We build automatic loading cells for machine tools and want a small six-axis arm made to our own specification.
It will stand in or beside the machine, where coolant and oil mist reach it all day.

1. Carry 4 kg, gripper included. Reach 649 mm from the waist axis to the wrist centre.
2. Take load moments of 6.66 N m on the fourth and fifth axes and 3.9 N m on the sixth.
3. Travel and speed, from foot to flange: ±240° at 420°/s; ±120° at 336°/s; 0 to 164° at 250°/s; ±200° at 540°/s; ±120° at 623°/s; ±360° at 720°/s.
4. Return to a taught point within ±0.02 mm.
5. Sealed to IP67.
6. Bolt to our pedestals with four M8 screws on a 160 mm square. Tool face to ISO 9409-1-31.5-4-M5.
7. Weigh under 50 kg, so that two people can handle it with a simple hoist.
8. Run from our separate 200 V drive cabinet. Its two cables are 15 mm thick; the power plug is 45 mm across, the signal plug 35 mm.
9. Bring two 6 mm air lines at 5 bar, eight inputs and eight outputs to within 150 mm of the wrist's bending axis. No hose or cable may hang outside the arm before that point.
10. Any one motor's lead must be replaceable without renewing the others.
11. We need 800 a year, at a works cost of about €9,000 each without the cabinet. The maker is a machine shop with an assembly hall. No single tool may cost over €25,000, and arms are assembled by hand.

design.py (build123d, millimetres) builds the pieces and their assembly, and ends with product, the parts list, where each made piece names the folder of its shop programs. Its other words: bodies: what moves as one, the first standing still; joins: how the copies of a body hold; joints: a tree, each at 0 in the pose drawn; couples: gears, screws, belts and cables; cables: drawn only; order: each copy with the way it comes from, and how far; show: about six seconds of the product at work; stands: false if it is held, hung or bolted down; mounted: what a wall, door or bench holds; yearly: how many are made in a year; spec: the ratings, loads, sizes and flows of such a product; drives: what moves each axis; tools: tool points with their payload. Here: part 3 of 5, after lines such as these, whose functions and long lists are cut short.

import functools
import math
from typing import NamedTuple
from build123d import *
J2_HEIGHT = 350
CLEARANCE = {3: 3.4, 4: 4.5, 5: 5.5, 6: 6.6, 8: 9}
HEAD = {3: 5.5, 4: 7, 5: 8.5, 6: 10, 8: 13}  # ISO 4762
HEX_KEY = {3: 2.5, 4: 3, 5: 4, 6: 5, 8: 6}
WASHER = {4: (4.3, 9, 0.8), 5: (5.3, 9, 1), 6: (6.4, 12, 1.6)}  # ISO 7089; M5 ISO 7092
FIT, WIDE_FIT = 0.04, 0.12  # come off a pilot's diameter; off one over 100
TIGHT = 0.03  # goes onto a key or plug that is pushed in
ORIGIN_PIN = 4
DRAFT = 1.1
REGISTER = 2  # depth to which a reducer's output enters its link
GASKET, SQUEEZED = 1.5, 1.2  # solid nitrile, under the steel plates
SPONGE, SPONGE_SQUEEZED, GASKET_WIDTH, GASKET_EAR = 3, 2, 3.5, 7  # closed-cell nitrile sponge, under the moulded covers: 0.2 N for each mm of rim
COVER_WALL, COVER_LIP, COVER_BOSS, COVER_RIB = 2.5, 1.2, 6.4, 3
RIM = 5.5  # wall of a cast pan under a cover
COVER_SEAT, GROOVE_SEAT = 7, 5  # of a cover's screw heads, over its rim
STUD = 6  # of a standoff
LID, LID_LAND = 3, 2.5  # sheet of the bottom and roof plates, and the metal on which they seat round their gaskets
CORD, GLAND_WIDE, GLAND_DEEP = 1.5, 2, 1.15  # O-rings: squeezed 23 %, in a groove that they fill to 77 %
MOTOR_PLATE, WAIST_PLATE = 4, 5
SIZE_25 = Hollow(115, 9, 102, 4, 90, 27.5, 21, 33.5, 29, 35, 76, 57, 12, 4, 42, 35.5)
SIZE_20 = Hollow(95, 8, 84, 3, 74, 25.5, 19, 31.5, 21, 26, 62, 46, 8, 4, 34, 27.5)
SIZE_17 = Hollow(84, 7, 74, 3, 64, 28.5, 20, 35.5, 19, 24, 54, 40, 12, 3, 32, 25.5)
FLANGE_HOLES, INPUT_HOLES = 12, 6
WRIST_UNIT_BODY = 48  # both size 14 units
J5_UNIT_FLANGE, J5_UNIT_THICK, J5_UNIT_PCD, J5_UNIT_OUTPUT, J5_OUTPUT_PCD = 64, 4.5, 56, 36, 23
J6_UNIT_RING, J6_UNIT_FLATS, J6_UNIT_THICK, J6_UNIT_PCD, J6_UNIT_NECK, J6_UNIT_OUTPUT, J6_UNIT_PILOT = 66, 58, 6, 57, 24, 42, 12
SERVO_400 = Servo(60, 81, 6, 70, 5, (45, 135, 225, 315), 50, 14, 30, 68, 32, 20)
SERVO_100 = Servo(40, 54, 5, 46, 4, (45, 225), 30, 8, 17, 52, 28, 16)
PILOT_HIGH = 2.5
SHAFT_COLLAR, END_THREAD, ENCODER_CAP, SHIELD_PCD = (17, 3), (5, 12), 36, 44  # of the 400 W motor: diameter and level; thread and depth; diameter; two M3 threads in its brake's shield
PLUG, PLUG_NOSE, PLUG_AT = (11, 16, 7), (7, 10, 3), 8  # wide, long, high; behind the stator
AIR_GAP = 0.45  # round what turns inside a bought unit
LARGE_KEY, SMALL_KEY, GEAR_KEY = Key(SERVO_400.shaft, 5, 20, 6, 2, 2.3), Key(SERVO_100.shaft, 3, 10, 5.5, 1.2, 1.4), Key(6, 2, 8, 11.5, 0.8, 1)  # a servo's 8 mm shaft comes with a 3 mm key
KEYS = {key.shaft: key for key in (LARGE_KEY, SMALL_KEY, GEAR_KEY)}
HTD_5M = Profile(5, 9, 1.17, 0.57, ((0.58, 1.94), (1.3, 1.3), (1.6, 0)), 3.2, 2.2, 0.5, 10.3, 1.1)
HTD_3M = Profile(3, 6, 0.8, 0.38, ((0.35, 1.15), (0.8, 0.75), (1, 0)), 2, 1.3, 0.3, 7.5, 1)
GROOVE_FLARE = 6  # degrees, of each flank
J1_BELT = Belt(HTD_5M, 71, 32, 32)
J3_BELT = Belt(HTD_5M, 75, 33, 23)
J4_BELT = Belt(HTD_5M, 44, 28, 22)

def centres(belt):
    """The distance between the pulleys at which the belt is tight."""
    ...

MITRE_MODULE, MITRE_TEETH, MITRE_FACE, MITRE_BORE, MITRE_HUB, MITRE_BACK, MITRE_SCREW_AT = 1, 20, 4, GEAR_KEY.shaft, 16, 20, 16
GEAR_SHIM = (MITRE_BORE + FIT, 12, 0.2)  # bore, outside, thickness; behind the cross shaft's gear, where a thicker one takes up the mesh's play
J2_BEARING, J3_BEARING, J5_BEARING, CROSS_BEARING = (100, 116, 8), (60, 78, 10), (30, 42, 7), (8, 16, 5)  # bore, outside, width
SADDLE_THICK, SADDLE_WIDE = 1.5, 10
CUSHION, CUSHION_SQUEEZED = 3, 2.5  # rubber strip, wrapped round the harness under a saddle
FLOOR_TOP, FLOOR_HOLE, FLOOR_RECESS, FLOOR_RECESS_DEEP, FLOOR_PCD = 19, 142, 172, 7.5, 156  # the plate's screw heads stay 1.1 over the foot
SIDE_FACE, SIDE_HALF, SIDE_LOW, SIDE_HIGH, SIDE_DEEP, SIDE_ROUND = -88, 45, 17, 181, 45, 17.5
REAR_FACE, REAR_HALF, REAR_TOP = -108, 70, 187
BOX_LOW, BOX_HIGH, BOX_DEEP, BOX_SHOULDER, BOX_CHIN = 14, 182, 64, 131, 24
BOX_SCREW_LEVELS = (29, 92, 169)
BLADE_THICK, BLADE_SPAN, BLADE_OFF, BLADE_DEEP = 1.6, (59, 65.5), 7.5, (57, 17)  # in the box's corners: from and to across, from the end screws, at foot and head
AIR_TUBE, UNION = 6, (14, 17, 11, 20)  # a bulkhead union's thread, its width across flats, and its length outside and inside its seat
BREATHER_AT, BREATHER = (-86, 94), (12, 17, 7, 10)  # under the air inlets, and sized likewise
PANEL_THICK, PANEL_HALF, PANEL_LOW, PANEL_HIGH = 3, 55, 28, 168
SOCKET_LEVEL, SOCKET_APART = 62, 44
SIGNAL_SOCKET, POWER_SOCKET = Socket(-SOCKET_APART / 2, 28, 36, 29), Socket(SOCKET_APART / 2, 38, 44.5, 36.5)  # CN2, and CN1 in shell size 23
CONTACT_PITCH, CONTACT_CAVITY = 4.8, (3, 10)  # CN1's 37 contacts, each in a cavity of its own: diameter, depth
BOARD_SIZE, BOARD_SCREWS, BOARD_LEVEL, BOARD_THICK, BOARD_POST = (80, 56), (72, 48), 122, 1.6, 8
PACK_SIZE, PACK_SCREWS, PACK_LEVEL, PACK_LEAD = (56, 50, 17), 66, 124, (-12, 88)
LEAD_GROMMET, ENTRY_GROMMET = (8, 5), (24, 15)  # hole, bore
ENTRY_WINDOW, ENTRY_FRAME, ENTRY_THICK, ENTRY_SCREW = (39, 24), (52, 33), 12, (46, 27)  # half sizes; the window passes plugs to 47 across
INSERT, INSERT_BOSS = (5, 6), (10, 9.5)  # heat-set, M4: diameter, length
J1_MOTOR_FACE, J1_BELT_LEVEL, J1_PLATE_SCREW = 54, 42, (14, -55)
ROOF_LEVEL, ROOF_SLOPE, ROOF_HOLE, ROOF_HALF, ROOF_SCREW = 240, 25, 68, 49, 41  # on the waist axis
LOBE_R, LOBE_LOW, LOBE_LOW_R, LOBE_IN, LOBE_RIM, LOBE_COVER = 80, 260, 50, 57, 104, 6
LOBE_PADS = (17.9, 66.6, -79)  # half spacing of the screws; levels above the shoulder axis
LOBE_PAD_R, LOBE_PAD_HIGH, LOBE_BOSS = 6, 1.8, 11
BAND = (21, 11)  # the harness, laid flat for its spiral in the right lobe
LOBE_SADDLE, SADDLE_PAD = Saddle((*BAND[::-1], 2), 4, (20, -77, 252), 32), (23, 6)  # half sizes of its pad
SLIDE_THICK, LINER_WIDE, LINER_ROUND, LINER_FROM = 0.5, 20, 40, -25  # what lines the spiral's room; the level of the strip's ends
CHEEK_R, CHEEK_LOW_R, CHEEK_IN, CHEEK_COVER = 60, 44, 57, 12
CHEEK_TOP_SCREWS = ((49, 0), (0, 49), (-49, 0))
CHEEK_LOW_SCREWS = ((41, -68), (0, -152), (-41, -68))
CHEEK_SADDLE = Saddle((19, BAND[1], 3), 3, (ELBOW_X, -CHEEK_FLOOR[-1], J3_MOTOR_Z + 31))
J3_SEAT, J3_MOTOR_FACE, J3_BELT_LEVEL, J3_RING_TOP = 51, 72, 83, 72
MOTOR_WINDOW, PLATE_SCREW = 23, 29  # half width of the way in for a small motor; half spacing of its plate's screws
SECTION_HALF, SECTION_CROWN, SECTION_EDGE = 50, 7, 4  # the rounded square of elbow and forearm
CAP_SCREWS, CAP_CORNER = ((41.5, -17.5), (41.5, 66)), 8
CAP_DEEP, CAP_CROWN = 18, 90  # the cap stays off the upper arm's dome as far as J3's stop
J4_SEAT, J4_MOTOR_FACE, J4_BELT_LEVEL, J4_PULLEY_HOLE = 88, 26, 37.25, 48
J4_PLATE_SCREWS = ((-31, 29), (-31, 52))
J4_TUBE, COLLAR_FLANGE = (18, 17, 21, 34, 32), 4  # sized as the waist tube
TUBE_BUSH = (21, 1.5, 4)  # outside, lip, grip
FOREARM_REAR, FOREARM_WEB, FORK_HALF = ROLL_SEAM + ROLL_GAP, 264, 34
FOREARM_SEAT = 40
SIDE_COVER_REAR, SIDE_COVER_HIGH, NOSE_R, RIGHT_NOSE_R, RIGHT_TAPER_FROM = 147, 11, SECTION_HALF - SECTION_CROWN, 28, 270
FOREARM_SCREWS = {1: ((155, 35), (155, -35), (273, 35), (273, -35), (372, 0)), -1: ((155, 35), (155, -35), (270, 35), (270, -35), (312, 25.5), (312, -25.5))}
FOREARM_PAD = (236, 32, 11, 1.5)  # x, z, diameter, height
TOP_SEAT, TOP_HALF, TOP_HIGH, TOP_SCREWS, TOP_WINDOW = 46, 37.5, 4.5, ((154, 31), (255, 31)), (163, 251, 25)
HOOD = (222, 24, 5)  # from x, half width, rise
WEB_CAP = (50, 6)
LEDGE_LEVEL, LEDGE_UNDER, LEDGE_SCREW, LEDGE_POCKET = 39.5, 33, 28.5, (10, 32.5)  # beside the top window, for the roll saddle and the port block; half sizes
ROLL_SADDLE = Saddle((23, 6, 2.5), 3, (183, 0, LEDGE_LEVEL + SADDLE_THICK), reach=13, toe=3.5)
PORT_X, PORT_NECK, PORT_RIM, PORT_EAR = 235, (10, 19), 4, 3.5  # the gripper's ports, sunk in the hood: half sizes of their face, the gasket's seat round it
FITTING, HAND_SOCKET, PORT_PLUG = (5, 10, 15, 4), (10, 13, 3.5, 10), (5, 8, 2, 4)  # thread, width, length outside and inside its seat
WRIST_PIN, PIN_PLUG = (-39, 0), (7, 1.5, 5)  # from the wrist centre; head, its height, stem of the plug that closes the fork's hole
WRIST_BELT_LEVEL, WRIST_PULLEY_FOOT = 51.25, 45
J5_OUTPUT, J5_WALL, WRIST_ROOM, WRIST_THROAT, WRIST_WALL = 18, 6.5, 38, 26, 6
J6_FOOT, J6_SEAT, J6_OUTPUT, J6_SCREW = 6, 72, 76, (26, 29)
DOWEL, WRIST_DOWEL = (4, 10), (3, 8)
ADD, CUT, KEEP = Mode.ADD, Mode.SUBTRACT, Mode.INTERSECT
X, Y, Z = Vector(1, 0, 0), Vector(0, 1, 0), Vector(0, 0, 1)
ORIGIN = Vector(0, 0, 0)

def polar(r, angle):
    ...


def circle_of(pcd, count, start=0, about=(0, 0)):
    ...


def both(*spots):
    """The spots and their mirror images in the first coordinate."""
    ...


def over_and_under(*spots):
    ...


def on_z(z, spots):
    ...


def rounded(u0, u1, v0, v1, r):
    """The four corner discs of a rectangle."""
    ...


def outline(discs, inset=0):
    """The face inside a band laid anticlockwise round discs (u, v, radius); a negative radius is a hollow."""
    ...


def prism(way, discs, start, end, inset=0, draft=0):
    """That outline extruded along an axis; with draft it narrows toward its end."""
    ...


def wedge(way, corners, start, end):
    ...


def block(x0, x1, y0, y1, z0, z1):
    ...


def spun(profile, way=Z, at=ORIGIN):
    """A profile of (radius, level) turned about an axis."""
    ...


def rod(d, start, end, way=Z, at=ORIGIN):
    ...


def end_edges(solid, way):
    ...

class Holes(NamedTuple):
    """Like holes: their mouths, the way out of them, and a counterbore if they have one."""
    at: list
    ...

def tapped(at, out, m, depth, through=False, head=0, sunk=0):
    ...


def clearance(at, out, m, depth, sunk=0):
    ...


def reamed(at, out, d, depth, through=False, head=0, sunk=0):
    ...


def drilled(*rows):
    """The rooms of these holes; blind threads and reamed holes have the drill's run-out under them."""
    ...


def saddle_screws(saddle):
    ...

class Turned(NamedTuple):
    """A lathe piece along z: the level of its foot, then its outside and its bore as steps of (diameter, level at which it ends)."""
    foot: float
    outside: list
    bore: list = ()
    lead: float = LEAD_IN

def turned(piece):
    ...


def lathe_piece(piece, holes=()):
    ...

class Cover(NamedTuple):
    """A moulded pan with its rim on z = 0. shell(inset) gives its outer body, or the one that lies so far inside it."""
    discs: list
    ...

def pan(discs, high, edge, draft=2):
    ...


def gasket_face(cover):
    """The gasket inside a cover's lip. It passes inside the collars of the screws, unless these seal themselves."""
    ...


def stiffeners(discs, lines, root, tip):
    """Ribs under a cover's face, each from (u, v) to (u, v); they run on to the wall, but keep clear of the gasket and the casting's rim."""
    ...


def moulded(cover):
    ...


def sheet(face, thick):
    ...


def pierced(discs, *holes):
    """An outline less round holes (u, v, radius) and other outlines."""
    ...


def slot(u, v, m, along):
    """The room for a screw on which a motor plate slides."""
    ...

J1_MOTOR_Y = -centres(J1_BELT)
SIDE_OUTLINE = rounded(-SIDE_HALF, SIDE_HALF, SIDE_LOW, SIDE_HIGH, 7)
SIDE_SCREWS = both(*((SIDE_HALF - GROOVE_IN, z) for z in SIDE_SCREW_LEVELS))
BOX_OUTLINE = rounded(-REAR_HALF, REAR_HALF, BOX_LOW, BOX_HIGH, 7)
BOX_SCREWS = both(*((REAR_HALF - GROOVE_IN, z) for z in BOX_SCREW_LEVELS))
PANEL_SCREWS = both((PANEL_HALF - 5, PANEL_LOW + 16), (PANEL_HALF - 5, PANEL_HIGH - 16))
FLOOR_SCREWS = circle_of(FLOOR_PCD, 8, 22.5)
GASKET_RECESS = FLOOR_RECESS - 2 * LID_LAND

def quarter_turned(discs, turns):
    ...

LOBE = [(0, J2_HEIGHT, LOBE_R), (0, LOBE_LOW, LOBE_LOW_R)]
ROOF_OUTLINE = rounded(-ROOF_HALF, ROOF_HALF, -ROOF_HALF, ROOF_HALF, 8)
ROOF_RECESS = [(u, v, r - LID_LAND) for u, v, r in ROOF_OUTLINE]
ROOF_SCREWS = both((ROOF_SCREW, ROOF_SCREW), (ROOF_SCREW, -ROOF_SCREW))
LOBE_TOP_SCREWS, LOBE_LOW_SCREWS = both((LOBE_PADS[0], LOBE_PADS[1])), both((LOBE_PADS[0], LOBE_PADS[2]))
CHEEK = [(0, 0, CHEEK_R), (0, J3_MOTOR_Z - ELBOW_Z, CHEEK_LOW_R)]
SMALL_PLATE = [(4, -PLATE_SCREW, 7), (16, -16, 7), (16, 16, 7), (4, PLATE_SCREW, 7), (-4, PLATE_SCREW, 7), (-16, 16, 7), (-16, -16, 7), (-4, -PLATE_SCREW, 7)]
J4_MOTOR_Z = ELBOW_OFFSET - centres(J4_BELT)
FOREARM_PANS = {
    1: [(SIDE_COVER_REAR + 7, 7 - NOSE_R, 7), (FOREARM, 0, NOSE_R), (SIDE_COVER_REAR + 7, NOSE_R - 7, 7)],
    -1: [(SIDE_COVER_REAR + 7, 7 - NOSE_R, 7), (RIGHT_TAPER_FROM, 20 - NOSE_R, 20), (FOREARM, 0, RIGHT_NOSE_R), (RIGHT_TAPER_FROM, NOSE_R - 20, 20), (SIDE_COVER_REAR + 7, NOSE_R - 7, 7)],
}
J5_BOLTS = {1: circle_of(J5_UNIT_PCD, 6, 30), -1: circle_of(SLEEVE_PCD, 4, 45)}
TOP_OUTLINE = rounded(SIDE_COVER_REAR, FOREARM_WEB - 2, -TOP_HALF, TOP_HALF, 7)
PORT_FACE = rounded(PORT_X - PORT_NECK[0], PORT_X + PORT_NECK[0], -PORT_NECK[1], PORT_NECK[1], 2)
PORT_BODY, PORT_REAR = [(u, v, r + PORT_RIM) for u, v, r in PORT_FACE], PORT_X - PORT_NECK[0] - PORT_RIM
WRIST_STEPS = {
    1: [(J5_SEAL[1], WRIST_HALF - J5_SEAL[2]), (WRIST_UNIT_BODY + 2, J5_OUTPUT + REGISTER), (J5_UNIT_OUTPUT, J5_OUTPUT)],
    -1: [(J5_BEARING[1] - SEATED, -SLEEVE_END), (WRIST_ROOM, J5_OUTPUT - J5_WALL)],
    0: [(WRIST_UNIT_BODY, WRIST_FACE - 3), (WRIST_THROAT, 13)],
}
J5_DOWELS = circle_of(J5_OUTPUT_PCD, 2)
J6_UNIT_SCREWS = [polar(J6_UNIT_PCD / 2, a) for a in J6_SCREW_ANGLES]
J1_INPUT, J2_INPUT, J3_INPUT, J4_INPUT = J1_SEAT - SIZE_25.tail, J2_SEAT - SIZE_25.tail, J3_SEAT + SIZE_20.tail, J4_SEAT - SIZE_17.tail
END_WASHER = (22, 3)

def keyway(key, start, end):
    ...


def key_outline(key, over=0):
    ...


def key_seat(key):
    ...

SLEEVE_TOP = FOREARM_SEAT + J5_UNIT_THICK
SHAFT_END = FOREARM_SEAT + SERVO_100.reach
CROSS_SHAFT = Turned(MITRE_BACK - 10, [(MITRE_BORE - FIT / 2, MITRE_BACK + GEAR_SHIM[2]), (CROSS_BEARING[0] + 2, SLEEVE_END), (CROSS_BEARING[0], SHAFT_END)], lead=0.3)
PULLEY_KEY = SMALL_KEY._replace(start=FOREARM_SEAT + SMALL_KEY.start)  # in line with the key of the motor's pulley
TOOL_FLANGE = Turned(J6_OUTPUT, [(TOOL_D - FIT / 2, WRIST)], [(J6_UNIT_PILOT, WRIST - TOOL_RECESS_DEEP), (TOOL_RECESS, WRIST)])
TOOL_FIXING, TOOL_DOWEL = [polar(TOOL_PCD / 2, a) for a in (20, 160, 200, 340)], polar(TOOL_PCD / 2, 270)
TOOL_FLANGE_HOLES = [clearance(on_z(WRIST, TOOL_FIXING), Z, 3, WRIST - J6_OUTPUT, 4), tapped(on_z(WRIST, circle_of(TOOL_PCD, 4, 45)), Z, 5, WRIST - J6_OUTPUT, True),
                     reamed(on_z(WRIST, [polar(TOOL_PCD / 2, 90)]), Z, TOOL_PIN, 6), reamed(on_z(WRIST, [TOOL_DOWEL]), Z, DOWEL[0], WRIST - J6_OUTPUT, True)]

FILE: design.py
def make_tool_flange():
    """ISO 9409-1-31.5-4-M5. J6's origin is set by a jig that takes the pin hole and lies on a flat of the reducer."""
    return lathe_piece(TOOL_FLANGE, TOOL_FLANGE_HOLES)


# ---------------------------------------------------------------- pulleys on the reducers' hollow inputs

def tip_diameter(profile, teeth):
    return teeth * profile.pitch / math.pi - 2 * profile.land


def groove_flank(profile, teeth):
    """Half a groove on the x axis: the centre of its floor, the two ends of its flank, the centre of the tip's round, and where that meets the rim."""
    rim, r = tip_diameter(profile, teeth) / 2, profile.groove / 2
    floor, along = X * (rim - profile.deep + r), X.rotate(Axis.Z, GROOVE_FLARE)
    side = Z.cross(along)
    foot = floor + side * (r + profile.tip)
    centre = foot + along * (math.sqrt((rim - profile.tip) ** 2 - foot.dot(side) ** 2) - foot.dot(along))
    return floor, floor + side * r, centre - side * profile.tip, centre, centre.normalized() * rim


def grooves(profile, teeth, start, end):
    floor, low, high, _, crest = groove_flank(profile, teeth)
    with BuildSketch(Plane.XY.offset(start)) as groove:
        with BuildLine():
            TangentArc(floor - X * profile.groove / 2, low, tangent=Y)
            Line(low, high)
            TangentArc(high, crest, tangent=high - low)
            Polyline(crest, crest + X, X * (crest.X + 1))
            mirror(about=Plane.XZ)
        make_face()
    one = Solid.extrude(groove.sketch.face(), Z * (end - start))
    return [one.rotate(Axis.Z, 360 * k / teeth) for k in range(teeth)]


class Pulley(NamedTuple):
    """Its teeth run from its foot, where the screws go in, to toothed; it seats on the input end at z = 0."""
    blank: Turned
    teeth: int
    toothed: float
    screws: Holes


def input_pulley(unit, belt, foot, toothed, web, register):
    tip = tip_diameter(belt.profile, belt.driven)
    outside = [(tip, toothed)] + [(tip - 2 * belt.profile.deep - 1, register)] * (register > toothed)
    blank = Turned(foot, outside, [(unit.input, -web), (unit.bore + 0.5, 0), (unit.input, register)], 0.3)
    return Pulley(blank, belt.driven, toothed, clearance(on_z(-web, circle_of(unit.input_pcd, INPUT_HOLES)), -Z, 3, web))


HALF_FACE = HTD_5M.width / 2 + 1
WAIST_PULLEY = input_pulley(SIZE_25, J1_BELT, J1_BELT_LEVEL - HALF_FACE - J1_INPUT, REGISTER, 7, REGISTER)
ELBOW_PULLEY = input_pulley(SIZE_20, J3_BELT, J3_INPUT - J3_BELT_LEVEL - HALF_FACE, 5, 3, 5)
ROLL_PULLEY = input_pulley(SIZE_17, J4_BELT, J4_BELT_LEVEL - HALF_FACE - J4_INPUT, J4_BELT_LEVEL + HALF_FACE - J4_INPUT, 7, REGISTER)


def toothed(pulley):
    with BuildPart() as part:
        add(lathe_piece(pulley.blank, [pulley.screws]))
        add(grooves(HTD_5M, pulley.teeth, pulley.blank.foot - 1, pulley.toothed + 0.5), mode=CUT)
    return part.part


def make_waist_pulley():
    return toothed(WAIST_PULLEY)


def make_elbow_pulley():
    return toothed(ELBOW_PULLEY)


def make_roll_pulley():
    return toothed(ROLL_PULLEY)


# ---------------------------------------------------------------- laser-cut plates

class Plate(NamedTuple):
    discs: list
    thick: float
    windows: list  # outlines that the laser cuts
    threads: list = ()  # (u, v, thread)


def holes_at(spots, d):
    return [[(u, v, d / 2)] for u, v in spots]


def plate(sizes):
    return sheet(pierced(sizes.discs, *sizes.windows, *([(u, v, m / 2)] for u, v, m in sizes.threads)), sizes.thick)


def motor_threads(servo):
    return [(u, v, servo.screw) for u, v in circle_of(servo.pcd, 4, 45)]

BOTTOM_PLATE = Plate([(0, 0, FLOOR_RECESS / 2 - 0.5)], LID, holes_at(FLOOR_SCREWS, CLEARANCE[4]))
BOTTOM_GASKET = Plate([(0, 0, GASKET_RECESS / 2 - 0.5)], GASKET, [*BOTTOM_PLATE.windows, [(0, 0, FLOOR_HOLE / 2)]])
ROOF_PLATE = Plate(ROOF_OUTLINE, LID, holes_at(ROOF_SCREWS, CLEARANCE[4]))
ROOF_GASKET = Plate([(u, v, r - 0.5) for u, v, r in ROOF_RECESS], GASKET, [*ROOF_PLATE.windows, [(0, 0, ROOF_HALF - 9)]])

WAIST_SLOTS = both((J1_PLATE_SCREW[0], J1_PLATE_SCREW[1] - J1_MOTOR_Y))
WAIST_MOTOR_PLATE = Plate(rounded(-SERVO_400.side / 2 - 1, SERVO_400.side / 2 + 1, -SERVO_400.side / 2, WAIST_SLOTS[0][1] + 9.5, 6), WAIST_PLATE,
                          [[(0, 0, SERVO_400.pilot / 2 + 0.1)], *(slot(u, v, 6, Y) for u, v in WAIST_SLOTS)], motor_threads(SERVO_400))
SMALL_SLOTS = over_and_under((0, PLATE_SCREW))
SMALL_MOTOR_PLATE = Plate(SMALL_PLATE, MOTOR_PLATE, [[(0, 0, SERVO_100.pilot / 2 + 0.1)], *(slot(u, v, 4, X) for u, v in SMALL_SLOTS)], motor_threads(SERVO_100))
ROLL_SLOTS = [(y, z - J4_MOTOR_Z) for y, z in J4_PLATE_SCREWS]
ROLL_PLATE_EDGE = SERVO_100.side / 2 + 0.5 - 4
ROLL_MOTOR_PLATE = Plate([(ROLL_PLATE_EDGE, -ROLL_PLATE_EDGE, 4), (ROLL_PLATE_EDGE, ROLL_PLATE_EDGE, 4), (ROLL_SLOTS[0][0] + 12.5, ROLL_PLATE_EDGE + 10, -6), (ROLL_SLOTS[1][0], ROLL_SLOTS[1][1] + 2, 6),
                          (ROLL_SLOTS[0][0], ROLL_SLOTS[0][1] - 6, 6), (-ROLL_PLATE_EDGE, -ROLL_PLATE_EDGE, 4)], MOTOR_PLATE,
                         [[(0, 0, SERVO_100.pilot / 2 + 0.1)], *(slot(u, v, 4, Y) for u, v in ROLL_SLOTS)], motor_threads(SERVO_100))

PANEL_SOCKETS = (SIGNAL_SOCKET, POWER_SOCKET)
SOCKET_HOLES = {socket: both(*over_and_under((socket.screws / 2, socket.screws / 2))) for socket in PANEL_SOCKETS}
BOARD_HOLES = both((BOARD_SCREWS[0] / 2, BOARD_SCREWS[1] / 2), (BOARD_SCREWS[0] / 2, -BOARD_SCREWS[1] / 2))
PACK_HOLES = both((PACK_SCREWS / 2, 0))
PANEL_POSTS = [(u, v + BOARD_LEVEL) for u, v in BOARD_HOLES]
PANEL = Plate(rounded(-PANEL_HALF, PANEL_HALF, PANEL_LOW, PANEL_HIGH, 4), PANEL_THICK,
              [*holes_at(PANEL_SCREWS, CLEARANCE[4]), *([(socket.u, SOCKET_LEVEL, socket.shell / 2 + 0.25)] for socket in PANEL_SOCKETS), *holes_at([PACK_LEAD], LEAD_GROMMET[0])],
              [(u, v, 3) for u, v in (*((socket.u + u, SOCKET_LEVEL + v) for socket in PANEL_SOCKETS for u, v in SOCKET_HOLES[socket]), *PANEL_POSTS, *((u, v + PACK_LEVEL) for u, v in PACK_HOLES))])


def make_bottom_plate():
    return plate(BOTTOM_PLATE)


def make_bottom_gasket():
    return plate(BOTTOM_GASKET)


def make_roof_plate():
    """Closes the hole through which the waist hub's screws are driven."""
    return plate(ROOF_PLATE)


def make_roof_gasket():
    return plate(ROOF_GASKET)


def make_waist_motor_plate():
    return plate(WAIST_MOTOR_PLATE)


@functools.cache
def make_small_motor_plate():
    return plate(SMALL_MOTOR_PLATE)


def make_roll_motor_plate():
    return plate(ROLL_MOTOR_PLATE)


def make_connector_panel():
    return plate(PANEL)


def strap(saddle):
    """A hat section on z = 0, bent with an inside radius of one thickness."""
    leg, middle = (saddle.span + SADDLE_THICK) / 2, SADDLE_THICK / 2
    half = [(leg + middle + saddle.reach + saddle.toe, middle), (leg, middle), (leg, saddle.high + middle)]
    with BuildPart() as part:
        with BuildSketch(Plane.XZ):
            with BuildLine():
                FilletPolyline(*half, *((-u, v) for u, v in half[::-1]), radius=SADDLE_THICK + middle)
            trace(line_width=SADDLE_THICK)
        extrude(amount=SADDLE_WIDE / 2, both=True)
        add(drilled(clearance(on_z(SADDLE_THICK, saddle_screws(saddle)), Z, saddle.screw, SADDLE_THICK)), mode=CUT)
    return part.part


def make_lobe_saddle():
    """Holds the harness between its twist in the waist and its spiral round the shoulder motor."""
    return strap(LOBE_SADDLE)


def make_cheek_saddle():
    """Holds the harness before it twists in the elbow trunnion."""
    return strap(CHEEK_SADDLE)


def make_roll_saddle():
    """Hangs across the forearm's top window, and keeps J4's twist from the plugs and the air fittings."""
    return strap(ROLL_SADDLE)


SADDLE_BAR = Plate(rounded(-LEDGE_SCREW - ROLL_SADDLE.toe, LEDGE_SCREW + ROLL_SADDLE.toe, -SADDLE_WIDE / 2 - 2, SADDLE_WIDE / 2 + 2, 2), 2, holes_at(saddle_screws(ROLL_SADDLE), CLEARANCE[ROLL_SADDLE.screw]))


def make_saddle_bar():
    """Closes the roll saddle from above."""
    return plate(SADDLE_BAR)


def make_encoder_board():
    """Shares the 5 V supply and the backup cells among the six encoders, and passes their data pairs on."""
    return plate(Plate(rounded(-BOARD_SIZE[0] / 2, BOARD_SIZE[0] / 2, -BOARD_SIZE[1] / 2, BOARD_SIZE[1] / 2, 2), BOARD_THICK, holes_at(BOARD_HOLES, 3.2)))


# ---------------------------------------------------------------- moulded covers and their gaskets

def motor_cover_shell(inset):
    flank = SIDE_HALF - 0.5
    return pan(SIDE_OUTLINE, SIDE_DEEP, 4, 1.5)(inset) & prism(Y, [(flank - SIDE_ROUND + 2, -SIDE_ROUND, SIDE_ROUND), (flank - SIDE_ROUND, SIDE_DEEP - SIDE_ROUND + 0.5, SIDE_ROUND),
                                                                   (SIDE_ROUND - flank, SIDE_DEEP - SIDE_ROUND + 0.5, SIDE_ROUND), (SIDE_ROUND - flank - 2, -SIDE_ROUND, SIDE_ROUND)], SIDE_LOW - 1, SIDE_HIGH + 1, inset)


def connector_box_shell(inset):
    side = [(BOX_HIGH - 4, -20, 8), (BOX_HIGH - 11, 15, 8), (BOX_SHOULDER - 3, BOX_DEEP - 7.5, 8), (BOX_CHIN + 4, BOX_DEEP - 7.5, 8), (BOX_LOW + 8, BOX_DEEP - 19, 8), (BOX_LOW + 4, -20, 8)]
    return pan(BOX_OUTLINE, BOX_DEEP, 4, 1.5)(inset) & prism(X, side, -2 * REAR_HALF, 2 * REAR_HALF, inset)


def box_blades():
    """Hollow the wedges between the end grooves and the sloping walls."""
    levels = (BOX_SCREW_LEVELS[0] - BLADE_OFF, BOX_SCREW_LEVELS[-1] + BLADE_OFF)
    blades = [prism(Z, [(side * u, level, BLADE_THICK / 2) for u in BLADE_SPAN], deep, 0, draft=-DRAFT / 2) for level, deep in zip(levels, BLADE_DEEP) for side in (1, -1)]
    return [blade.fillet(BLADE_THICK / 2 - 0.1, end_edges(blade, Z)) for blade in blades]


def elbow_cap_shell(inset):
    """Its top runs on from the elbow's round back."""
    low, high = CAP_SCREWS[0][1] - 20, CAP_SCREWS[1][1] - 42
    return pan(CAP_OUTLINE, CAP_DEEP, 4)(inset) & prism(X, [(high, CAP_DEEP + 0.5 - CAP_CROWN, CAP_CROWN), (low, CAP_DEEP + 0.5 - CAP_CROWN, CAP_CROWN)], -SECTION_HALF, SECTION_HALF, inset)


def top_cover_shell(inset):
    start, half, rise = HOOD
    end = TOP_OUTLINE[0][0] + TOP_OUTLINE[0][2] - 0.6
    hood = prism(Y, [(start - 8, -2, 4), (end - 3.5, -2, 4), (end - 4, TOP_HIGH + rise - 4, 4)], -half, half, inset)
    shell = pan(TOP_OUTLINE, TOP_HIGH, 2)(inset) + (hood & prism(Z, rounded(start - 20, end + 5, -half, half, 3), 0, 2 * (TOP_HIGH + rise), inset, 2))
    return shell - port_window(PORT_RIM - 0.5)[0] if inset else shell  # a collar round the window presses the port gasket


def port_window(over=0.4):
    return [prism(Z, PORT_FACE, SPONGE_SQUEEZED, TOP_HIGH + HOOD[2] + 1, -over, -DRAFT)]


def entry_window():
    """The way in for the machine cables' plugs, and the blind holes for the inserts round it."""
    return [prism(Z, ENTRY_OUTLINE, BOX_DEEP - 2 * COVER_WALL, BOX_DEEP + 1), *(rod(INSERT[0], BOX_DEEP - INSERT[1] - 1, BOX_DEEP + 1, at=spot) for spot in ENTRY_SCREWS)]


def lobe_pads():
    return [pan([(*spots[0], LOBE_PAD_R), (*spots[1], LOBE_PAD_R)], LOBE_PAD_HIGH + 1, 0.8, 5)(0).moved(Pos(0, 0, LOBE_COVER - 1)) for spots in (LOBE_TOP_SCREWS, LOBE_LOW_SCREWS)]


def forearm_cover(side):
    x, z, d, high = FOREARM_PAD
    spots, top = over_and_under((x, z)), SIDE_COVER_HIGH + high
    return Cover(FOREARM_PANS[side], pan(FOREARM_PANS[side], SIDE_COVER_HIGH, 3), FOREARM_SCREWS[side], COVER_SEAT,
                 lambda: [prism(Z, [(*spot, d / 2)], SIDE_COVER_HIGH - 1, top, draft=10) for spot in spots], lambda: [rod(3.5, SIDE_COVER_HIGH - 0.5, top, at=spot) for spot in spots])


LOBE_OUTLINE = [(x, z - J2_HEIGHT, r) for x, z, r in LOBE]
CAP_OUTLINE = rounded(-CAP_SCREWS[0][0] - 7, CAP_SCREWS[0][0] + 7, CAP_SCREWS[0][1] - 7, CAP_SCREWS[1][1] + 7, CAP_CORNER)
ENTRY_LEVEL = SOCKET_LEVEL
ENTRY_OUTLINE = rounded(-ENTRY_WINDOW[0], ENTRY_WINDOW[0], ENTRY_LEVEL - ENTRY_WINDOW[1], ENTRY_LEVEL + ENTRY_WINDOW[1], 12)
ENTRY_SCREWS = both(*((ENTRY_SCREW[0], ENTRY_LEVEL + side * ENTRY_SCREW[1]) for side in (1, -1)))
LOBE_RIBS = [*(((u, -150), (u, LOBE_R)) for u in (-34, 34)), *(((-LOBE_R, v), (LOBE_R, v)) for v in (58, 34, 10, -16, -42, -70))]
LOBE_RIB_TIP = -3
TOP_RIBS = [((SIDE_COVER_REAR + 15, v), (FOREARM_WEB - 18, v)) for v in (-30, -26.5, 26.5, 30)]
MOTOR_COVER = Cover(SIDE_OUTLINE, motor_cover_shell, SIDE_SCREWS, GROOVE_SEAT, grooved=True)
CONNECTOR_BOX = Cover(BOX_OUTLINE, connector_box_shell, BOX_SCREWS, GROOVE_SEAT, windows=entry_window, grooved=True, bosses=ENTRY_SCREWS, blades=box_blades)
LOBE_COVER_SIZES = Cover(LOBE_OUTLINE, pan(LOBE_OUTLINE, LOBE_COVER, 4), LOBE_TOP_SCREWS + LOBE_LOW_SCREWS, LOBE_COVER + LOBE_PAD_HIGH - 4, lobe_pads, sealed=True,
                         ribs=lambda: stiffeners(LOBE_OUTLINE, LOBE_RIBS, LOBE_COVER - COVER_WALL, LOBE_RIB_TIP))
CHEEK_COVER_SIZES = Cover(CHEEK, pan(CHEEK, CHEEK_COVER, 3.5), CHEEK_TOP_SCREWS + CHEEK_LOW_SCREWS, COVER_SEAT, sealed=True)
ELBOW_CAP = Cover(CAP_OUTLINE, elbow_cap_shell, both(*CAP_SCREWS), GROOVE_SEAT, grooved=True)
LEFT_COVER, RIGHT_COVER = forearm_cover(1), forearm_cover(-1)
TOP_COVER = Cover(TOP_OUTLINE, top_cover_shell, over_and_under(*TOP_SCREWS), TOP_HIGH, windows=port_window, ribs=lambda: stiffeners(TOP_OUTLINE, TOP_RIBS, TOP_HIGH - COVER_WALL, 0))


def gasket(cover):
    return sheet(gasket_face(cover), SPONGE)


def make_motor_cover():
    return moulded(MOTOR_COVER)


def make_connector_box():
    return moulded(CONNECTOR_BOX)


@functools.cache
def make_lobe_cover():
    return moulded(LOBE_COVER_SIZES)


@functools.cache
def make_cheek_cover():
    return moulded(CHEEK_COVER_SIZES)


def make_elbow_cap():
    return moulded(ELBOW_CAP)


def make_left_cover():
    return moulded(LEFT_COVER)


def make_right_cover():
    return moulded(RIGHT_COVER)


def make_top_cover():
    return moulded(TOP_COVER)


def make_motor_gasket():
    return gasket(MOTOR_COVER)


def make_box_gasket():
    return gasket(CONNECTOR_BOX)


def make_lobe_gasket():
    return gasket(LOBE_COVER_SIZES)


def make_cheek_gasket():
    return gasket(CHEEK_COVER_SIZES)


def make_cap_gasket():
    return gasket(ELBOW_CAP)


def make_left_gasket():
    return gasket(LEFT_COVER)


def make_right_gasket():
    return gasket(RIGHT_COVER)


def make_port_gasket():
    return sheet(pierced(PORT_BODY, PORT_FACE), SPONGE)


def make_top_gasket():
    return gasket(TOP_COVER)


def spiral_room(inset=0):
    """The right lobe's wall, carried round under the two standoffs."""
    wall, roof = LOBE_R - RIM + 0.5, LOBE_PADS[1] - HEAD[4] / 2 - 0.6
    with BuildSketch() as room:
        Circle(wall - inset)
        split(bisect_by=Plane.XZ.offset(inset - roof), keep=Keep.TOP)
        fillet(room.vertices().filter_by(lambda v: v.Y > 1), LINER_ROUND - inset)
    return room.face()


def make_lobe_liner():
    """The spiral runs on it when it opens out."""
    with BuildPart() as liner:
        extrude(spiral_room() - spiral_room(SLIDE_THICK), amount=LINER_WIDE, dir=Z)
        split(bisect_by=Plane.XZ.offset(-LINER_FROM), keep=Keep.BOTTOM)
    return liner.part


def make_slide_sheet():
    """Lies on the right lobe cover's ribs, and keeps the spiral off them."""
    return sheet(spiral_room(2), SLIDE_THICK)


# ---------------------------------------------------------------- bought: strain wave units

H7 = 0.02  # under size, on a bought unit's pilots
PROUD = 3  # of a unit's output over its housing


def flange_holes(unit):
    return clearance(on_z(unit.thick, circle_of(unit.pcd, FLANGE_HOLES)), Z, unit.screw, unit.thick)


def output_holes(unit):
    return tapped(on_z(unit.face, circle_of(unit.output_pcd, unit.output_holes)), Z, unit.output_screw, 2 * unit.output_screw)


def input_holes(unit):
    return tapped(on_z(-unit.tail, circle_of(unit.input_pcd, INPUT_HOLES)), -Z, 3, unit.tail - unit.depth - 0.4, True)


@functools.cache
def make_reducer_housing(unit):
    top = unit.face - PROUD
    return lathe_piece(Turned(-unit.depth, [(unit.body - H7, 0), (unit.flange - H7, unit.thick), (unit.body, top)], [(unit.shaft + 2 * AIR_GAP, 2), (unit.output + 2 * AIR_GAP, top)]), [flange_holes(unit)])


@functools.cache
def make_reducer_output(unit):
    return lathe_piece(Turned(2.3, [(unit.output - H7, unit.face)], [(unit.shaft + 2 * AIR_GAP, unit.face)]), [output_holes(unit)])


@functools.cache
def make_reducer_input(unit):
    return lathe_piece(Turned(-unit.tail, [(unit.input - H7, -unit.depth - 0.4), (unit.shaft, unit.face + 1)], [(unit.bore, unit.face + 1)], 0.3), [input_holes(unit)])


CAM_D, CAM_WIDE, OUTPUT_WIDE = 30, 6, 10  # inside the two wrist units
PITCH_UNIT_HOLES = clearance(on_z(SLEEVE_TOP, J5_BOLTS[1]), Z, 3, J5_UNIT_THICK)
PITCH_OUTPUT_HOLES = tapped(on_z(J5_OUTPUT, circle_of(J5_OUTPUT_PCD, 6, 30)), -Z, 3, 6)
PITCH_CAM = J5_OUTPUT + OUTPUT_WIDE + AIR_GAP


def make_pitch_reducer_housing():
    return lathe_piece(Turned(J5_OUTPUT + PROUD, [(WRIST_UNIT_BODY - H7, FOREARM_SEAT), (J5_UNIT_FLANGE, SLEEVE_TOP)],
                              [(J5_UNIT_OUTPUT + 2 * AIR_GAP, PITCH_CAM - 0.15), (CAM_D + 2 * AIR_GAP, PITCH_CAM + CAM_WIDE + 0.3), (CROSS_BEARING[0] + 0.06, SLEEVE_TOP)]), [PITCH_UNIT_HOLES])


def make_pitch_reducer_output():
    return lathe_piece(Turned(J5_OUTPUT, [(J5_UNIT_OUTPUT - H7, J5_OUTPUT + OUTPUT_WIDE)]), [PITCH_OUTPUT_HOLES, reamed(on_z(J5_OUTPUT, J5_DOWELS), -Z, WRIST_DOWEL[0], WRIST_DOWEL[1] / 2)])


def make_pitch_reducer_input():
    with BuildPart() as shaft:
        add(turned(Turned(PITCH_CAM, [(CAM_D, PITCH_CAM + CAM_WIDE), (CROSS_BEARING[0], SHAFT_END)], lead=0.3)))
        add(key_seat(PULLEY_KEY), mode=CUT)
    return shaft.part


RING_TOP, NECK_FROM = J6_SEAT + J6_UNIT_THICK, WRIST_STEPS[0][0][1]
FLANGE_UNIT_HOLES = clearance(on_z(RING_TOP, J6_UNIT_SCREWS), Z, 3, J6_UNIT_THICK, 3.2)
FLANGE_OUTPUT_HOLES = tapped(on_z(J6_OUTPUT, TOOL_FIXING), Z, 3, 6)
FLANGE_CAM = J6_OUTPUT - OUTPUT_WIDE - AIR_GAP


def make_flange_reducer_housing():
    with BuildPart() as housing:
        add(turned(Turned(MITRE_BACK + 1, [(J6_UNIT_NECK, NECK_FROM + 0.3), (WRIST_UNIT_BODY - H7, J6_SEAT), (J6_UNIT_RING, RING_TOP)],
                          [(CROSS_BEARING[0] + 0.06, FLANGE_CAM - CAM_WIDE - 0.3), (CAM_D + 2 * AIR_GAP, FLANGE_CAM + 0.15), (J6_UNIT_OUTPUT + 2 * AIR_GAP, RING_TOP)])))
        Box(J6_UNIT_FLATS, 2 * J6_UNIT_RING, 4 * RING_TOP, mode=KEEP)
        add(drilled(FLANGE_UNIT_HOLES), mode=CUT)
    return housing.part


def make_flange_reducer_output():
    return lathe_piece(Turned(J6_OUTPUT - OUTPUT_WIDE, [(J6_UNIT_OUTPUT, J6_OUTPUT), (J6_UNIT_PILOT - H7, J6_OUTPUT + 2.5)]), [FLANGE_OUTPUT_HOLES, reamed(on_z(J6_OUTPUT, [TOOL_DOWEL]), Z, DOWEL[0], DOWEL[1] / 2)])


def make_flange_reducer_input():
    with BuildPart() as shaft:
        add(turned(Turned(CROSS_SHAFT.foot, [(MITRE_BORE - FIT / 2, MITRE_BACK), (CROSS_BEARING[0], FLANGE_CAM - CAM_WIDE), (CAM_D, FLANGE_CAM)], lead=0.3)))
        add(key_seat(GEAR_KEY), mode=CUT)
    return shaft.part


# ---------------------------------------------------------------- bought: servo motors

SHAFT_THREAD = tapped([Z * SERVO_400.reach], Z, *END_THREAD)
SHIELD_THREADS = tapped(on_z(-SERVO_400.case - SERVO_400.brake, circle_of(SHIELD_PCD, 2, 90)), -Z, 3, 7)


def motor_holes(servo):
    return clearance(on_z(-servo.flange, [polar(servo.pcd / 2, a) for a in servo.angles]), -Z, servo.screw, servo.flange)


def servo_body(servo, start, end, fluted=True):
    """A length of the square frame; flutes along its corners let a key reach the screws."""
    flute = HEAD[servo.screw] / 2 + 0.75
    root = polar(servo.pcd / 2, 45)[0] - flute
    with BuildPart() as body:
        add(block(-servo.side / 2, servo.side / 2, -servo.side / 2, servo.side / 2, start, end) & rod(servo.corners, start, end))
        if fluted:
            add([prism(Z, quarter_turned(rounded(root, servo.side, root, servo.side, flute), k), start, end) for k in range(4)], mode=CUT)
    return body.part


def sockets(servo):
    """Power and brake, then encoder."""
    return [Plane((side * (PLUG[0] + 1) / 2, servo.side / 2, -servo.case - PLUG_AT), x_dir=-X, z_dir=Y).location for side in (1, -1)]


def plug_nose(over=0):
    u, v = (PLUG_NOSE[0] + over) / 2, (PLUG_NOSE[1] + over) / 2
    return wedge(Z, [(u, -v), (u, v - 2), (u - 2, v), (-u, v), (-u, -v)], -PLUG_NOSE[2], 0)  # keyed by one cut corner


@functools.cache
def make_plug():
    with BuildPart() as plug:
        add(pan(rounded(-PLUG[0] / 2, PLUG[0] / 2, -PLUG[1] / 2, PLUG[1] / 2, 2), PLUG[2], 1, 0)(0))
        add(plug_nose(TIGHT))
    return plug.part


def rotor_core(servo, gap=0):
    return rod(servo.side / 2 + 2 * gap, 6 - servo.case - gap, gap - 10)


@functools.cache
def make_motor_case(servo):
    with BuildPart() as case:
        add(servo_body(servo, -servo.case, -servo.flange))
        add(servo_body(servo, -servo.flange, 0, False))
        add(turned(Turned(0, [(servo.pilot - H7, PILOT_HIGH)], lead=0.3)) + rod(servo.pilot - H7, 0, 1))
        add([rotor_core(servo, AIR_GAP), rod(servo.shaft + 0.06, -servo.case, PILOT_HIGH), *drilled(motor_holes(servo))], mode=CUT)
        if servo == SERVO_400:
            add(rod(SHAFT_COLLAR[0] + 0.06, -servo.case / 2, PILOT_HIGH), mode=CUT)
    return case.part


@functools.cache
def make_motor_brake(servo):
    with BuildPart() as brake:
        add(servo_body(servo, -servo.case - servo.brake, -servo.case))
        add([rod(servo.shaft + 2 * AIR_GAP, -servo.case - servo.brake, 0), *(plug_nose().moved(place) for place in sockets(servo))], mode=CUT)
        if servo == SERVO_400:
            add(drilled(SHIELD_THREADS), mode=CUT)
    return brake.part


@functools.cache
def make_motor_encoder(servo):
    front = -servo.case - servo.brake
    with BuildPart() as encoder:
        add(rod(ENCODER_CAP, front - servo.encoder, front) if servo == SERVO_400 else servo_body(servo, front - servo.encoder, front))
        chamfer(encoder.faces().sort_by(Axis.Z)[0].edges(), 1)
        add(rod(servo.shaft + 2 * AIR_GAP, front - 6, 0), mode=CUT)
    return encoder.part


@functools.cache
def make_key(key):
    """Where it lies in its shaft."""
    with BuildPart() as part:
        add(prism(X, key_outline(key, TIGHT), key.top - key.side, key.top))
    return part.part


@functools.cache
def make_motor_rotor(servo):
    with BuildPart() as rotor:
        add(turned(Turned(-servo.case - servo.brake - 5, [(servo.shaft, servo.reach)])))
        add(rotor_core(servo))
        if servo == SERVO_400:
            add(rod(SHAFT_COLLAR[0], -servo.case / 2, SHAFT_COLLAR[1]))
            add(drilled(SHAFT_THREAD), mode=CUT)
        add(key_seat(KEYS[servo.shaft]), mode=CUT)
    return rotor.part


# ---------------------------------------------------------------- bought: belts, pulleys, gears

def make_belt(belt):
    """Round the driven pulley at the origin and the motor's pulley on the x axis."""
    profile, span = belt.profile, centres(belt)
    big, small = (teeth * profile.pitch / (2 * math.pi) for teeth in (belt.driven, belt.driver))
    path = outline([(0, 0, big), (span, 0, small)]).outer_wire()
    start, sense = path.param_at_point((-big, 0, 0)), None
    flank = [(-u, depth) for u, depth in profile.tooth[::-1]] + list(profile.tooth)
    teeth = []
    for k in range(belt.teeth):
        for u, depth in flank:
            at = (start + (k * profile.pitch + u) / (belt.teeth * profile.pitch)) % 1
            inward = Z.cross(path.tangent_at(at))
            sense = sense or math.copysign(1, inward.X)
            teeth.append(path.position_at(at) + inward * sense * (profile.land + depth))
    with BuildPart() as band:
        extrude(Face(outline([(0, 0, big + profile.back), (span, 0, small + profile.back)]).outer_wire(), [Wire.make_polygon(teeth)]), amount=profile.width / 2, both=True)
    return band.part


KEYED_HUB = (32, 9)  # diameter, length


def pulley_thread(belt):
    """The thread of a pulley's set screw, in its hub or through its teeth. The screw stands on the key, and only holds the pulley along the shaft."""
    if belt == J1_BELT:
        return tapped([Vector(KEYED_HUB[0] / 2, 0, belt.profile.face / 2 + belt.profile.rim + KEYED_HUB[1] / 2 - 1)], X, 4, (KEYED_HUB[0] - SERVO_400.shaft) / 2 - LARGE_KEY.way, True)
    tip = tip_diameter(belt.profile, belt.driver) / 2
    return tapped([Vector(tip, 0, 0)], X, 3, tip - SERVO_100.shaft / 2 - SMALL_KEY.way, True)


@functools.cache
def make_motor_pulley(belt, flanged=True):
    """The belt runs on z = 0; it slides sideways onto a pulley without flanges."""
    profile, key = belt.profile, LARGE_KEY if belt == J1_BELT else SMALL_KEY
    tip, half = tip_diameter(profile, belt.driver), profile.face / 2
    with BuildPart() as pulley:
        add(rod(tip, -half, half))
        add(grooves(profile, belt.driver, -half, half), mode=CUT)
        if flanged:
            add([rod(tip + 4, side * half, side * (half + profile.rim)) for side in (1, -1)])
        if belt == J1_BELT:
            add(rod(KEYED_HUB[0], half, half + profile.rim + KEYED_HUB[1]))
        if profile == HTD_3M:
            add(rod(CROSS_BEARING[0] + 4.5, WRIST_PULLEY_FOOT - WRIST_BELT_LEVEL, -half))
        add([rod(key.shaft + H7, -tip, tip), keyway(key, -tip, tip), *drilled(pulley_thread(belt))], mode=CUT)
    return pulley.part


MITRE_THREAD = tapped([Vector(MITRE_HUB / 2, 0, MITRE_SCREW_AT)], X, 3, (MITRE_HUB - MITRE_BORE) / 2 - GEAR_KEY.way, True)
MITRE_BACKLASH = 0.08


@functools.cache
def make_mitre_gear():
    """Straight bevel teeth, 20 degrees; the cone's apex is the origin."""
    pitch_r = MITRE_MODULE * MITRE_TEETH / 2
    cone, slant = pitch_r * math.sqrt(2), math.sqrt(0.5)
    base = cone * math.cos(math.radians(20))

    def involute(r):
        angle = math.acos(min(1, base / r))
        return math.tan(angle) - angle

    def corner(tooth, side, height):
        half = ((math.pi * MITRE_MODULE / 2 - MITRE_BACKLASH) / (2 * cone) + involute(cone) - involute(cone + height)) / slant
        return Vector(*polar((pitch_r + height * slant) / (pitch_r - height * slant), 360 * tooth / MITRE_TEETH + side * math.degrees(half)), 1)

    heights = [MITRE_MODULE * h for h in (-1.25, -0.5, 0.3, 1)]
    star = [corner(k, side, h) for k in range(MITRE_TEETH) for side in (-1, 1) for h in heights[::-side]]
    tip, root = ((pitch_r + h * slant, pitch_r - h * slant) for h in (heights[-1], heights[0] - 1))
    toe = 1 - MITRE_FACE / cone
    with BuildPart() as gear:
        add(spun([(MITRE_BORE / 2, root[1] * toe), (root[0] * toe, root[1] * toe), (tip[0] * toe, tip[1] * toe - 0.05), (tip[0] + 0.05, tip[1] - 0.05), (MITRE_HUB / 2, 2 * pitch_r - MITRE_HUB / 2),
                  (MITRE_HUB / 2, MITRE_BACK), (MITRE_BORE / 2, MITRE_BACK)]))
        add(Solid.make_loft([Wire.make_polygon([p * level for p in star]) for level in (pitch_r / 2, MITRE_BACK + 1)], True), mode=KEEP)
        add([keyway(GEAR_KEY, 0, MITRE_BACK), *drilled(MITRE_THREAD)], mode=CUT)
    return gear.part


def make_gear_shim():
    bore, outside, thick = GEAR_SHIM
    return lathe_piece(Turned(0, [(outside, thick)], [(bore, thick)], 0))


# ---------------------------------------------------------------- bought: bearings and seals

def inner_ring_d(bearing):
    return bearing[0] + 0.325 * (bearing[1] - bearing[0])


def ball_row(bearing, gap=0):
    bore, outside, wide = bearing
    return Solid.make_torus((bore + outside) / 4, (outside - bore) / 8 + gap, Plane(Z * wide / 2))


def make_inner_ring(bearing):
    with BuildPart() as ring:
        add(turned(Turned(0, [(inner_ring_d(bearing), bearing[2])], [(bearing[0], bearing[2])], 0.3)))
        add(ball_row(bearing, 0.05), mode=CUT)
    return ring.part


def make_outer_ring(bearing):
    """With its balls and seals, which lie a little below the faces."""
    inner, land, outer, wide = inner_ring_d(bearing) / 2 + 0.03, (bearing[0] + bearing[1] - inner_ring_d(bearing)) / 2, bearing[1] / 2, bearing[2]
    half = [(inner, 0.3), (land, 0.3), (land, 0), (outer - 0.3, 0), (outer, 0.3)]
    with BuildPart() as ring:
        add([spun(half + [(r, wide - z) for r, z in half[::-1]]), ball_row(bearing)])
    return ring.part


def make_seal(seal):
    """Its open side lies on z = 0 and looks out of the robot, so that liquid presses the main lip onto the shaft; a second lip behind it keeps the grease in.
    Both are drawn a little into their shaft."""
    shaft, room, wide = seal[0] / 2, (seal[1] - seal[0]) / 2, seal[2]
    section = [(0.93, 0), (1, 0.1), (1, 0.9), (0.93, 1), (0.34, 1), (0.3, 0.86), (0.06, 0.9), (-0.01, 0.82), (0.2, 0.62), (-0.01, 0.27), (0.2, 0.05), (0.36, 0.05), (0.36, 0.66), (0.74, 0.66), (0.74, 0)]
    with BuildPart() as ring:
        add(spun([(shaft + u * room, v * wide) for u, v in section]))
    return ring.part


def o_ring_bore(gland):
    return gland.d - (0.5 if gland.in_bore else CORD)


def make_o_ring(bore):
    with BuildPart() as ring:
        Torus((bore + CORD) / 2, CORD / 2)
    return ring.part


def make_web_cap():
    d, wide = WEB_CAP[0], WEB_CAP[1] - 1
    with BuildPart() as cap:
        add(turned(Turned(0, [(d, wide)])))
        add(rod(d - 5, 0, wide - 2), mode=CUT)
    return cap.part

def make_tube_bush():
    """Pushed onto an end of the roll tube, whose edge its lip covers."""
    outside, lip, grip = TUBE_BUSH
    return lathe_piece(Turned(-lip, [(outside, grip)], [(J4_TUBE[1], 0), (J4_TUBE[0] - 0.2, grip)], 0.6))


def make_pin_plug():
    head, high, stem = PIN_PLUG
    return lathe_piece(Turned(-stem, [(ORIGIN_PIN + 0.8, 0), (head, high)], lead=0.6))


def make_grommet(sizes, panel, closed=False):
    hole, bore = sizes
    with BuildPart() as grommet:
        add(turned(Turned(-panel - 1.5, [(hole + 4, -panel), (hole, 0), (hole + 4, 1.5)], [(bore, 1.5)], 0.4)))
        if closed:
            add(rod(bore + 1, 0.2, 1))
    return grommet.part


# ---------------------------------------------------------------- bought: electrics and air

SOCKET_PLATE, SOCKET_OUT, SOCKET_IN = 3, 18, 12
# CN1's contacts stand in three hexagonal rings round the earth's; each motor has a sector of six, with its brake pair in the outer ring.
CONTACT_SECTORS = [[((X * ring + X.rotate(Axis.Z, 120) * step) * CONTACT_PITCH).rotate(Axis.Z, 60 * k) for ring in (1, 2, 3) for step in range(ring)] for k in range(6)]


def socket_fixing(socket):
    return clearance(on_z(SOCKET_PLATE, SOCKET_HOLES[socket]), Z, 3, SOCKET_PLATE)


def make_socket(socket):
    """The leads' crimp contacts latch into its back."""
    half, shell = socket.flange / 2, socket.shell
    with BuildPart() as part:
        add(prism(Z, rounded(-half, half, -half, half, 4), 0, SOCKET_PLATE))
        add(turned(Turned(-SOCKET_IN, [(shell, SOCKET_PLATE), (shell + 2, SOCKET_OUT)])))
        add(rod(shell - 3, SOCKET_PLATE + 3, SOCKET_OUT) - block(-1.5, 1.5, shell / 2 - 3, shell, 0, SOCKET_OUT), mode=CUT)  # the mouth, with its key
        add(drilled(socket_fixing(socket)), mode=CUT)
        if socket == POWER_SOCKET:
            add([rod(CONTACT_CAVITY[0], -SOCKET_IN, CONTACT_CAVITY[1] - SOCKET_IN, at=p) for sector in ([ORIGIN], *CONTACT_SECTORS) for p in sector], mode=CUT)
    return part.part


ENTRY_FIXING = clearance(on_z(ENTRY_THICK, both(ENTRY_SCREW)), Z, 4, ENTRY_THICK, 5)


def entry_gasket_face():
    inner = [(u, v - ENTRY_LEVEL, r + 0.5) for u, v, r in ENTRY_OUTLINE]
    return pierced([(u, v, r + GASKET_WIDTH) for u, v, r in inner], inner)


@functools.cache
def make_entry_frame():
    """One half of the split frame: the two close round the slit grommets once the cables are plugged in, and grip their jackets."""
    wide, high = ENTRY_FRAME
    with BuildPart() as half:
        add(prism(Z, rounded(-wide, wide, -high, high, 6), 0, ENTRY_THICK) & block(-wide, wide, 0, high, 0, ENTRY_THICK))
        extrude(entry_gasket_face(), amount=SQUEEZED, dir=Z, mode=CUT)
        add([*drilled(ENTRY_FIXING), *(rod(ENTRY_GROMMET[0], 0, ENTRY_THICK, at=(socket.u, 0)) for socket in PANEL_SOCKETS)], mode=CUT)
    return half.part


def make_entry_gasket():
    return sheet(entry_gasket_face(), GASKET)


PACK_EAR = 3
PACK_FIXING = clearance(on_z(PACK_EAR, PACK_HOLES), Z, 3, PACK_EAR)


def make_battery_pack():
    wide, high, deep = PACK_SIZE
    with BuildPart() as pack:
        add(prism(Y, rounded(-wide / 2, wide / 2, -5, deep, 7), -high / 2, high / 2) & block(-wide, wide, -high, high, 0, deep))
        add(prism(Z, [(*spot, 5) for spot in PACK_HOLES], 0, PACK_EAR))
        add(drilled(PACK_FIXING), mode=CUT)
    return pack.part


RING_THICK, RING_REACH, BARREL = 0.75, 12, 3.3


@functools.cache
def make_ring_terminal():
    """DIN 46234, M5; the wire leaves along x."""
    with BuildPart() as lug:
        add(prism(Z, [(0, 0, 5), (RING_REACH - 5, 0, BARREL / 2 - 0.3)], 0, RING_THICK))
        add(rod(BARREL, RING_REACH - 5, RING_REACH, X, (0, 0, BARREL / 2 + 0.1)))
        add(rod(WASHER[5][0], 0, RING_THICK), mode=CUT)
    return lug.part


TIE_THICK, TIE_WIDE = 1.5, 3.6
BASE_TIE = (19, 24, -48, 4)  # loop, from its middle to the eye, its tilt, screw


def make_tie(sizes):
    """A cable tie with an eye, drawn closed; the eye lies on z = 0."""
    loop, reach, tilt, m = sizes
    with BuildPart() as tie:
        band = rod(loop + 2 * TIE_THICK, 0, TIE_WIDE) - rod(loop, 0, TIE_WIDE)
        add(band.moved(Pos(-reach, 0, 0) * Rot(tilt, 0, 0)))
        add(prism(Z, [(0, 0, HEAD[m] / 2 + 0.3), ((loop + TIE_THICK) / 2 + 1.2 - reach, 0, 1.5)], 0, TIE_THICK))
        add(rod(CLEARANCE[m], 0, TIE_THICK), mode=CUT)
    return tie.part


MOTOR_TIES = {"J2": (-94, BAND[0] + 5, BAND[1], 7), "J4": (-73, 7, 4, 0)}  # its level on the motor; width, thickness and middle of the leads that it holds on the motor's side


def make_motor_tie(servo, level, wide, thick, middle):
    """A cable tie drawn closed round a motor and the leads that lie along it."""
    flat, flute = servo.side / 2 - 0.5, polar(servo.pcd / 2, 45)[0] - HEAD[servo.screw] / 2 - 1
    girth = [disc for k in range(4) for disc in quarter_turned([(flat, -flute, 0.5), (flat, flute, 0.5)], k)]
    leads = [(-(servo.side + thick) / 2, middle + side * (wide - thick) / 2, thick / 2) for side in (1, -1)]
    upper, lower = ([corner] * (abs(corner[1] - middle) > (wide + thick) / 2) for corner in girth[4:6])
    girth[4:6] = [*upper, *leads, *lower]
    return sheet(pierced([(u, v, r + TIE_THICK) for u, v, r in girth], girth), TIE_WIDE).moved(Pos(0, 0, level))


def make_cushion(saddle):
    """Drawn at its free thickness, round the packed leads; they run along z."""
    wide, high, r = saddle.bundle
    bundle = rounded(-wide / 2, wide / 2, -high / 2, high / 2, r)
    return sheet(pierced([(u, v, r + CUSHION) for u, v, r in bundle], bundle), SADDLE_WIDE)


RELEASE_RING, TUBE_GRIP = (10.5, 2.5), 13  # of a push-in end: diameter and length; how far the tube goes in
AIR_PASSAGE = 4


def push_in_end(level, sense):
    """The release ring on a fitting's end at that level, and the room for the tube behind it."""
    d, long = RELEASE_RING
    mouth = level + sense * long
    return [rod(d - 2.5, level, mouth), rod(d, mouth - sense, mouth)], rod(AIR_TUBE, mouth - sense * TUBE_GRIP, mouth)


def make_air_union():
    """A bulkhead union with a collet, a seal and a release ring at each end; its bonded washer seals on z = 0."""
    m, flats, outside, inside = UNION
    with BuildPart() as union:
        add(turned(Turned(RELEASE_RING[1] - inside, [(m, 0), (flats + 2, 1.5)])))
        add(hexagon(flats, 1.5, outside - RELEASE_RING[1]))
        for ring, room in (push_in_end(outside - RELEASE_RING[1], 1), push_in_end(RELEASE_RING[1] - inside, -1)):
            add(ring)
            add(room, mode=CUT)
        add(rod(AIR_PASSAGE, -inside, outside), mode=CUT)
    return union.part


def make_breather():
    """Air passes its membrane by slots under the cap; liquid and oil mist do not."""
    m, flats, outside, inside = BREATHER
    with BuildPart() as breather:
        add(turned(Turned(-inside, [(m, 0), (flats - 1, outside)], [(m / 2, 0), (0, outside)])))
        add(hexagon(flats, 1, outside / 2))
    return breather.part


def make_air_fitting():
    """A straight push-in fitting with a sealing ring on z = 0."""
    m, flats, outside, inside = FITTING
    ring, room = push_in_end(outside - RELEASE_RING[1], 1)
    with BuildPart() as fitting:
        add(spun([*shank(m, inside), (0, 0)]))
        add([hexagon(flats, 0, outside - RELEASE_RING[1]), *ring])
        add([room, rod(m / 2, -inside, outside)], mode=CUT)
    return fitting.part


def make_port_plug():
    """Closes an air port until a gripper's fitting takes its place; its sealing ring lies on z = 0."""
    m, head, outside, inside = PORT_PLUG
    with BuildPart() as plug:
        add(spun([*shank(m, inside), (head / 2, 0), (head / 2, outside - 0.5), (head / 2 - 0.5, outside), (0, outside)]))
        add(hexagon(m / 2, 0, outside), mode=CUT)
    return plug.part


def make_gripper_socket():
    """Its flange seals on z = 0; drawn with the cap that closes it until a gripper is plugged in."""
    m, flange, outside, inside = HAND_SOCKET
    return lathe_piece(Turned(-inside, [(m, 0), (flange, outside / 2), (flange - 2, outside)], lead=0.3))


# ---------------------------------------------------------------- bought: fasteners

def hexagon(across_flats, start, end):
    return wedge(Z, circle_of(across_flats / math.cos(math.pi / 6), 6), start, end)


def shank(m, length):
    return [(0, -length), (m / 2 - 0.12 * m, -length), (m / 2, 0.12 * m - length), (m / 2, 0)]


@functools.cache
def make_screw(m, length):
    """ISO 4762."""
    with BuildPart() as screw:
        add(spun([*shank(m, length), (HEAD[m] / 2, 0), (HEAD[m] / 2, 0.9 * m), (0.45 * HEAD[m], m), (0, m)]))
        add(hexagon(HEX_KEY[m], 0.45 * m, m), mode=CUT)
    return screw.part


@functools.cache
def make_washer_screw(m, length):
    """ISO 4762 with a captive washer, whose underside is on z = 0."""
    _, outside, thick = WASHER[m]
    with BuildPart() as screw:
        add(make_screw(m, length).moved(Pos(0, 0, thick)))
        add(rod(outside, 0, thick))
    return screw.part


@functools.cache
def make_button_screw(length):
    """ISO 7380, M4."""
    with BuildPart() as screw:
        add(spun([*shank(4, length), (3.8, 0), (3.8, 0.5), (3, 1.5), (1.8, 2.2), (0, 2.2)]))
        add(hexagon(2.5, 0.8, 2.2), mode=CUT)
    return screw.part


@functools.cache
def make_set_screw(m, length):
    """ISO 4026."""
    with BuildPart() as screw:
        add(spun([*shank(m, length), (0, 0)]))
        add(hexagon(m / 2, -0.5 * m, 0), mode=CUT)
    return screw.part


def standoff_thread(m, length):
    return tapped([Z * length], Z, m, min(2 * m, length - 2))


@functools.cache
def make_standoff(m, length):
    with BuildPart() as standoff:
        add(hexagon(HEAD[m], 0, length))
        add(spun([*shank(m, STUD), (0, 0)]))
        add(drilled(standoff_thread(m, length)), mode=CUT)
    return standoff.part


def make_dowel(sizes):
    return lathe_piece(Turned(0, [sizes], lead=sizes[0] / 10))


def make_insert():
    return lathe_piece(Turned(-INSERT[1], [(INSERT[0], 0)], [(4, 0)], 0))


def make_end_washer():
    return lathe_piece(Turned(0, [END_WASHER], [(CLEARANCE[END_THREAD[0]], END_WASHER[1])], 0.3))
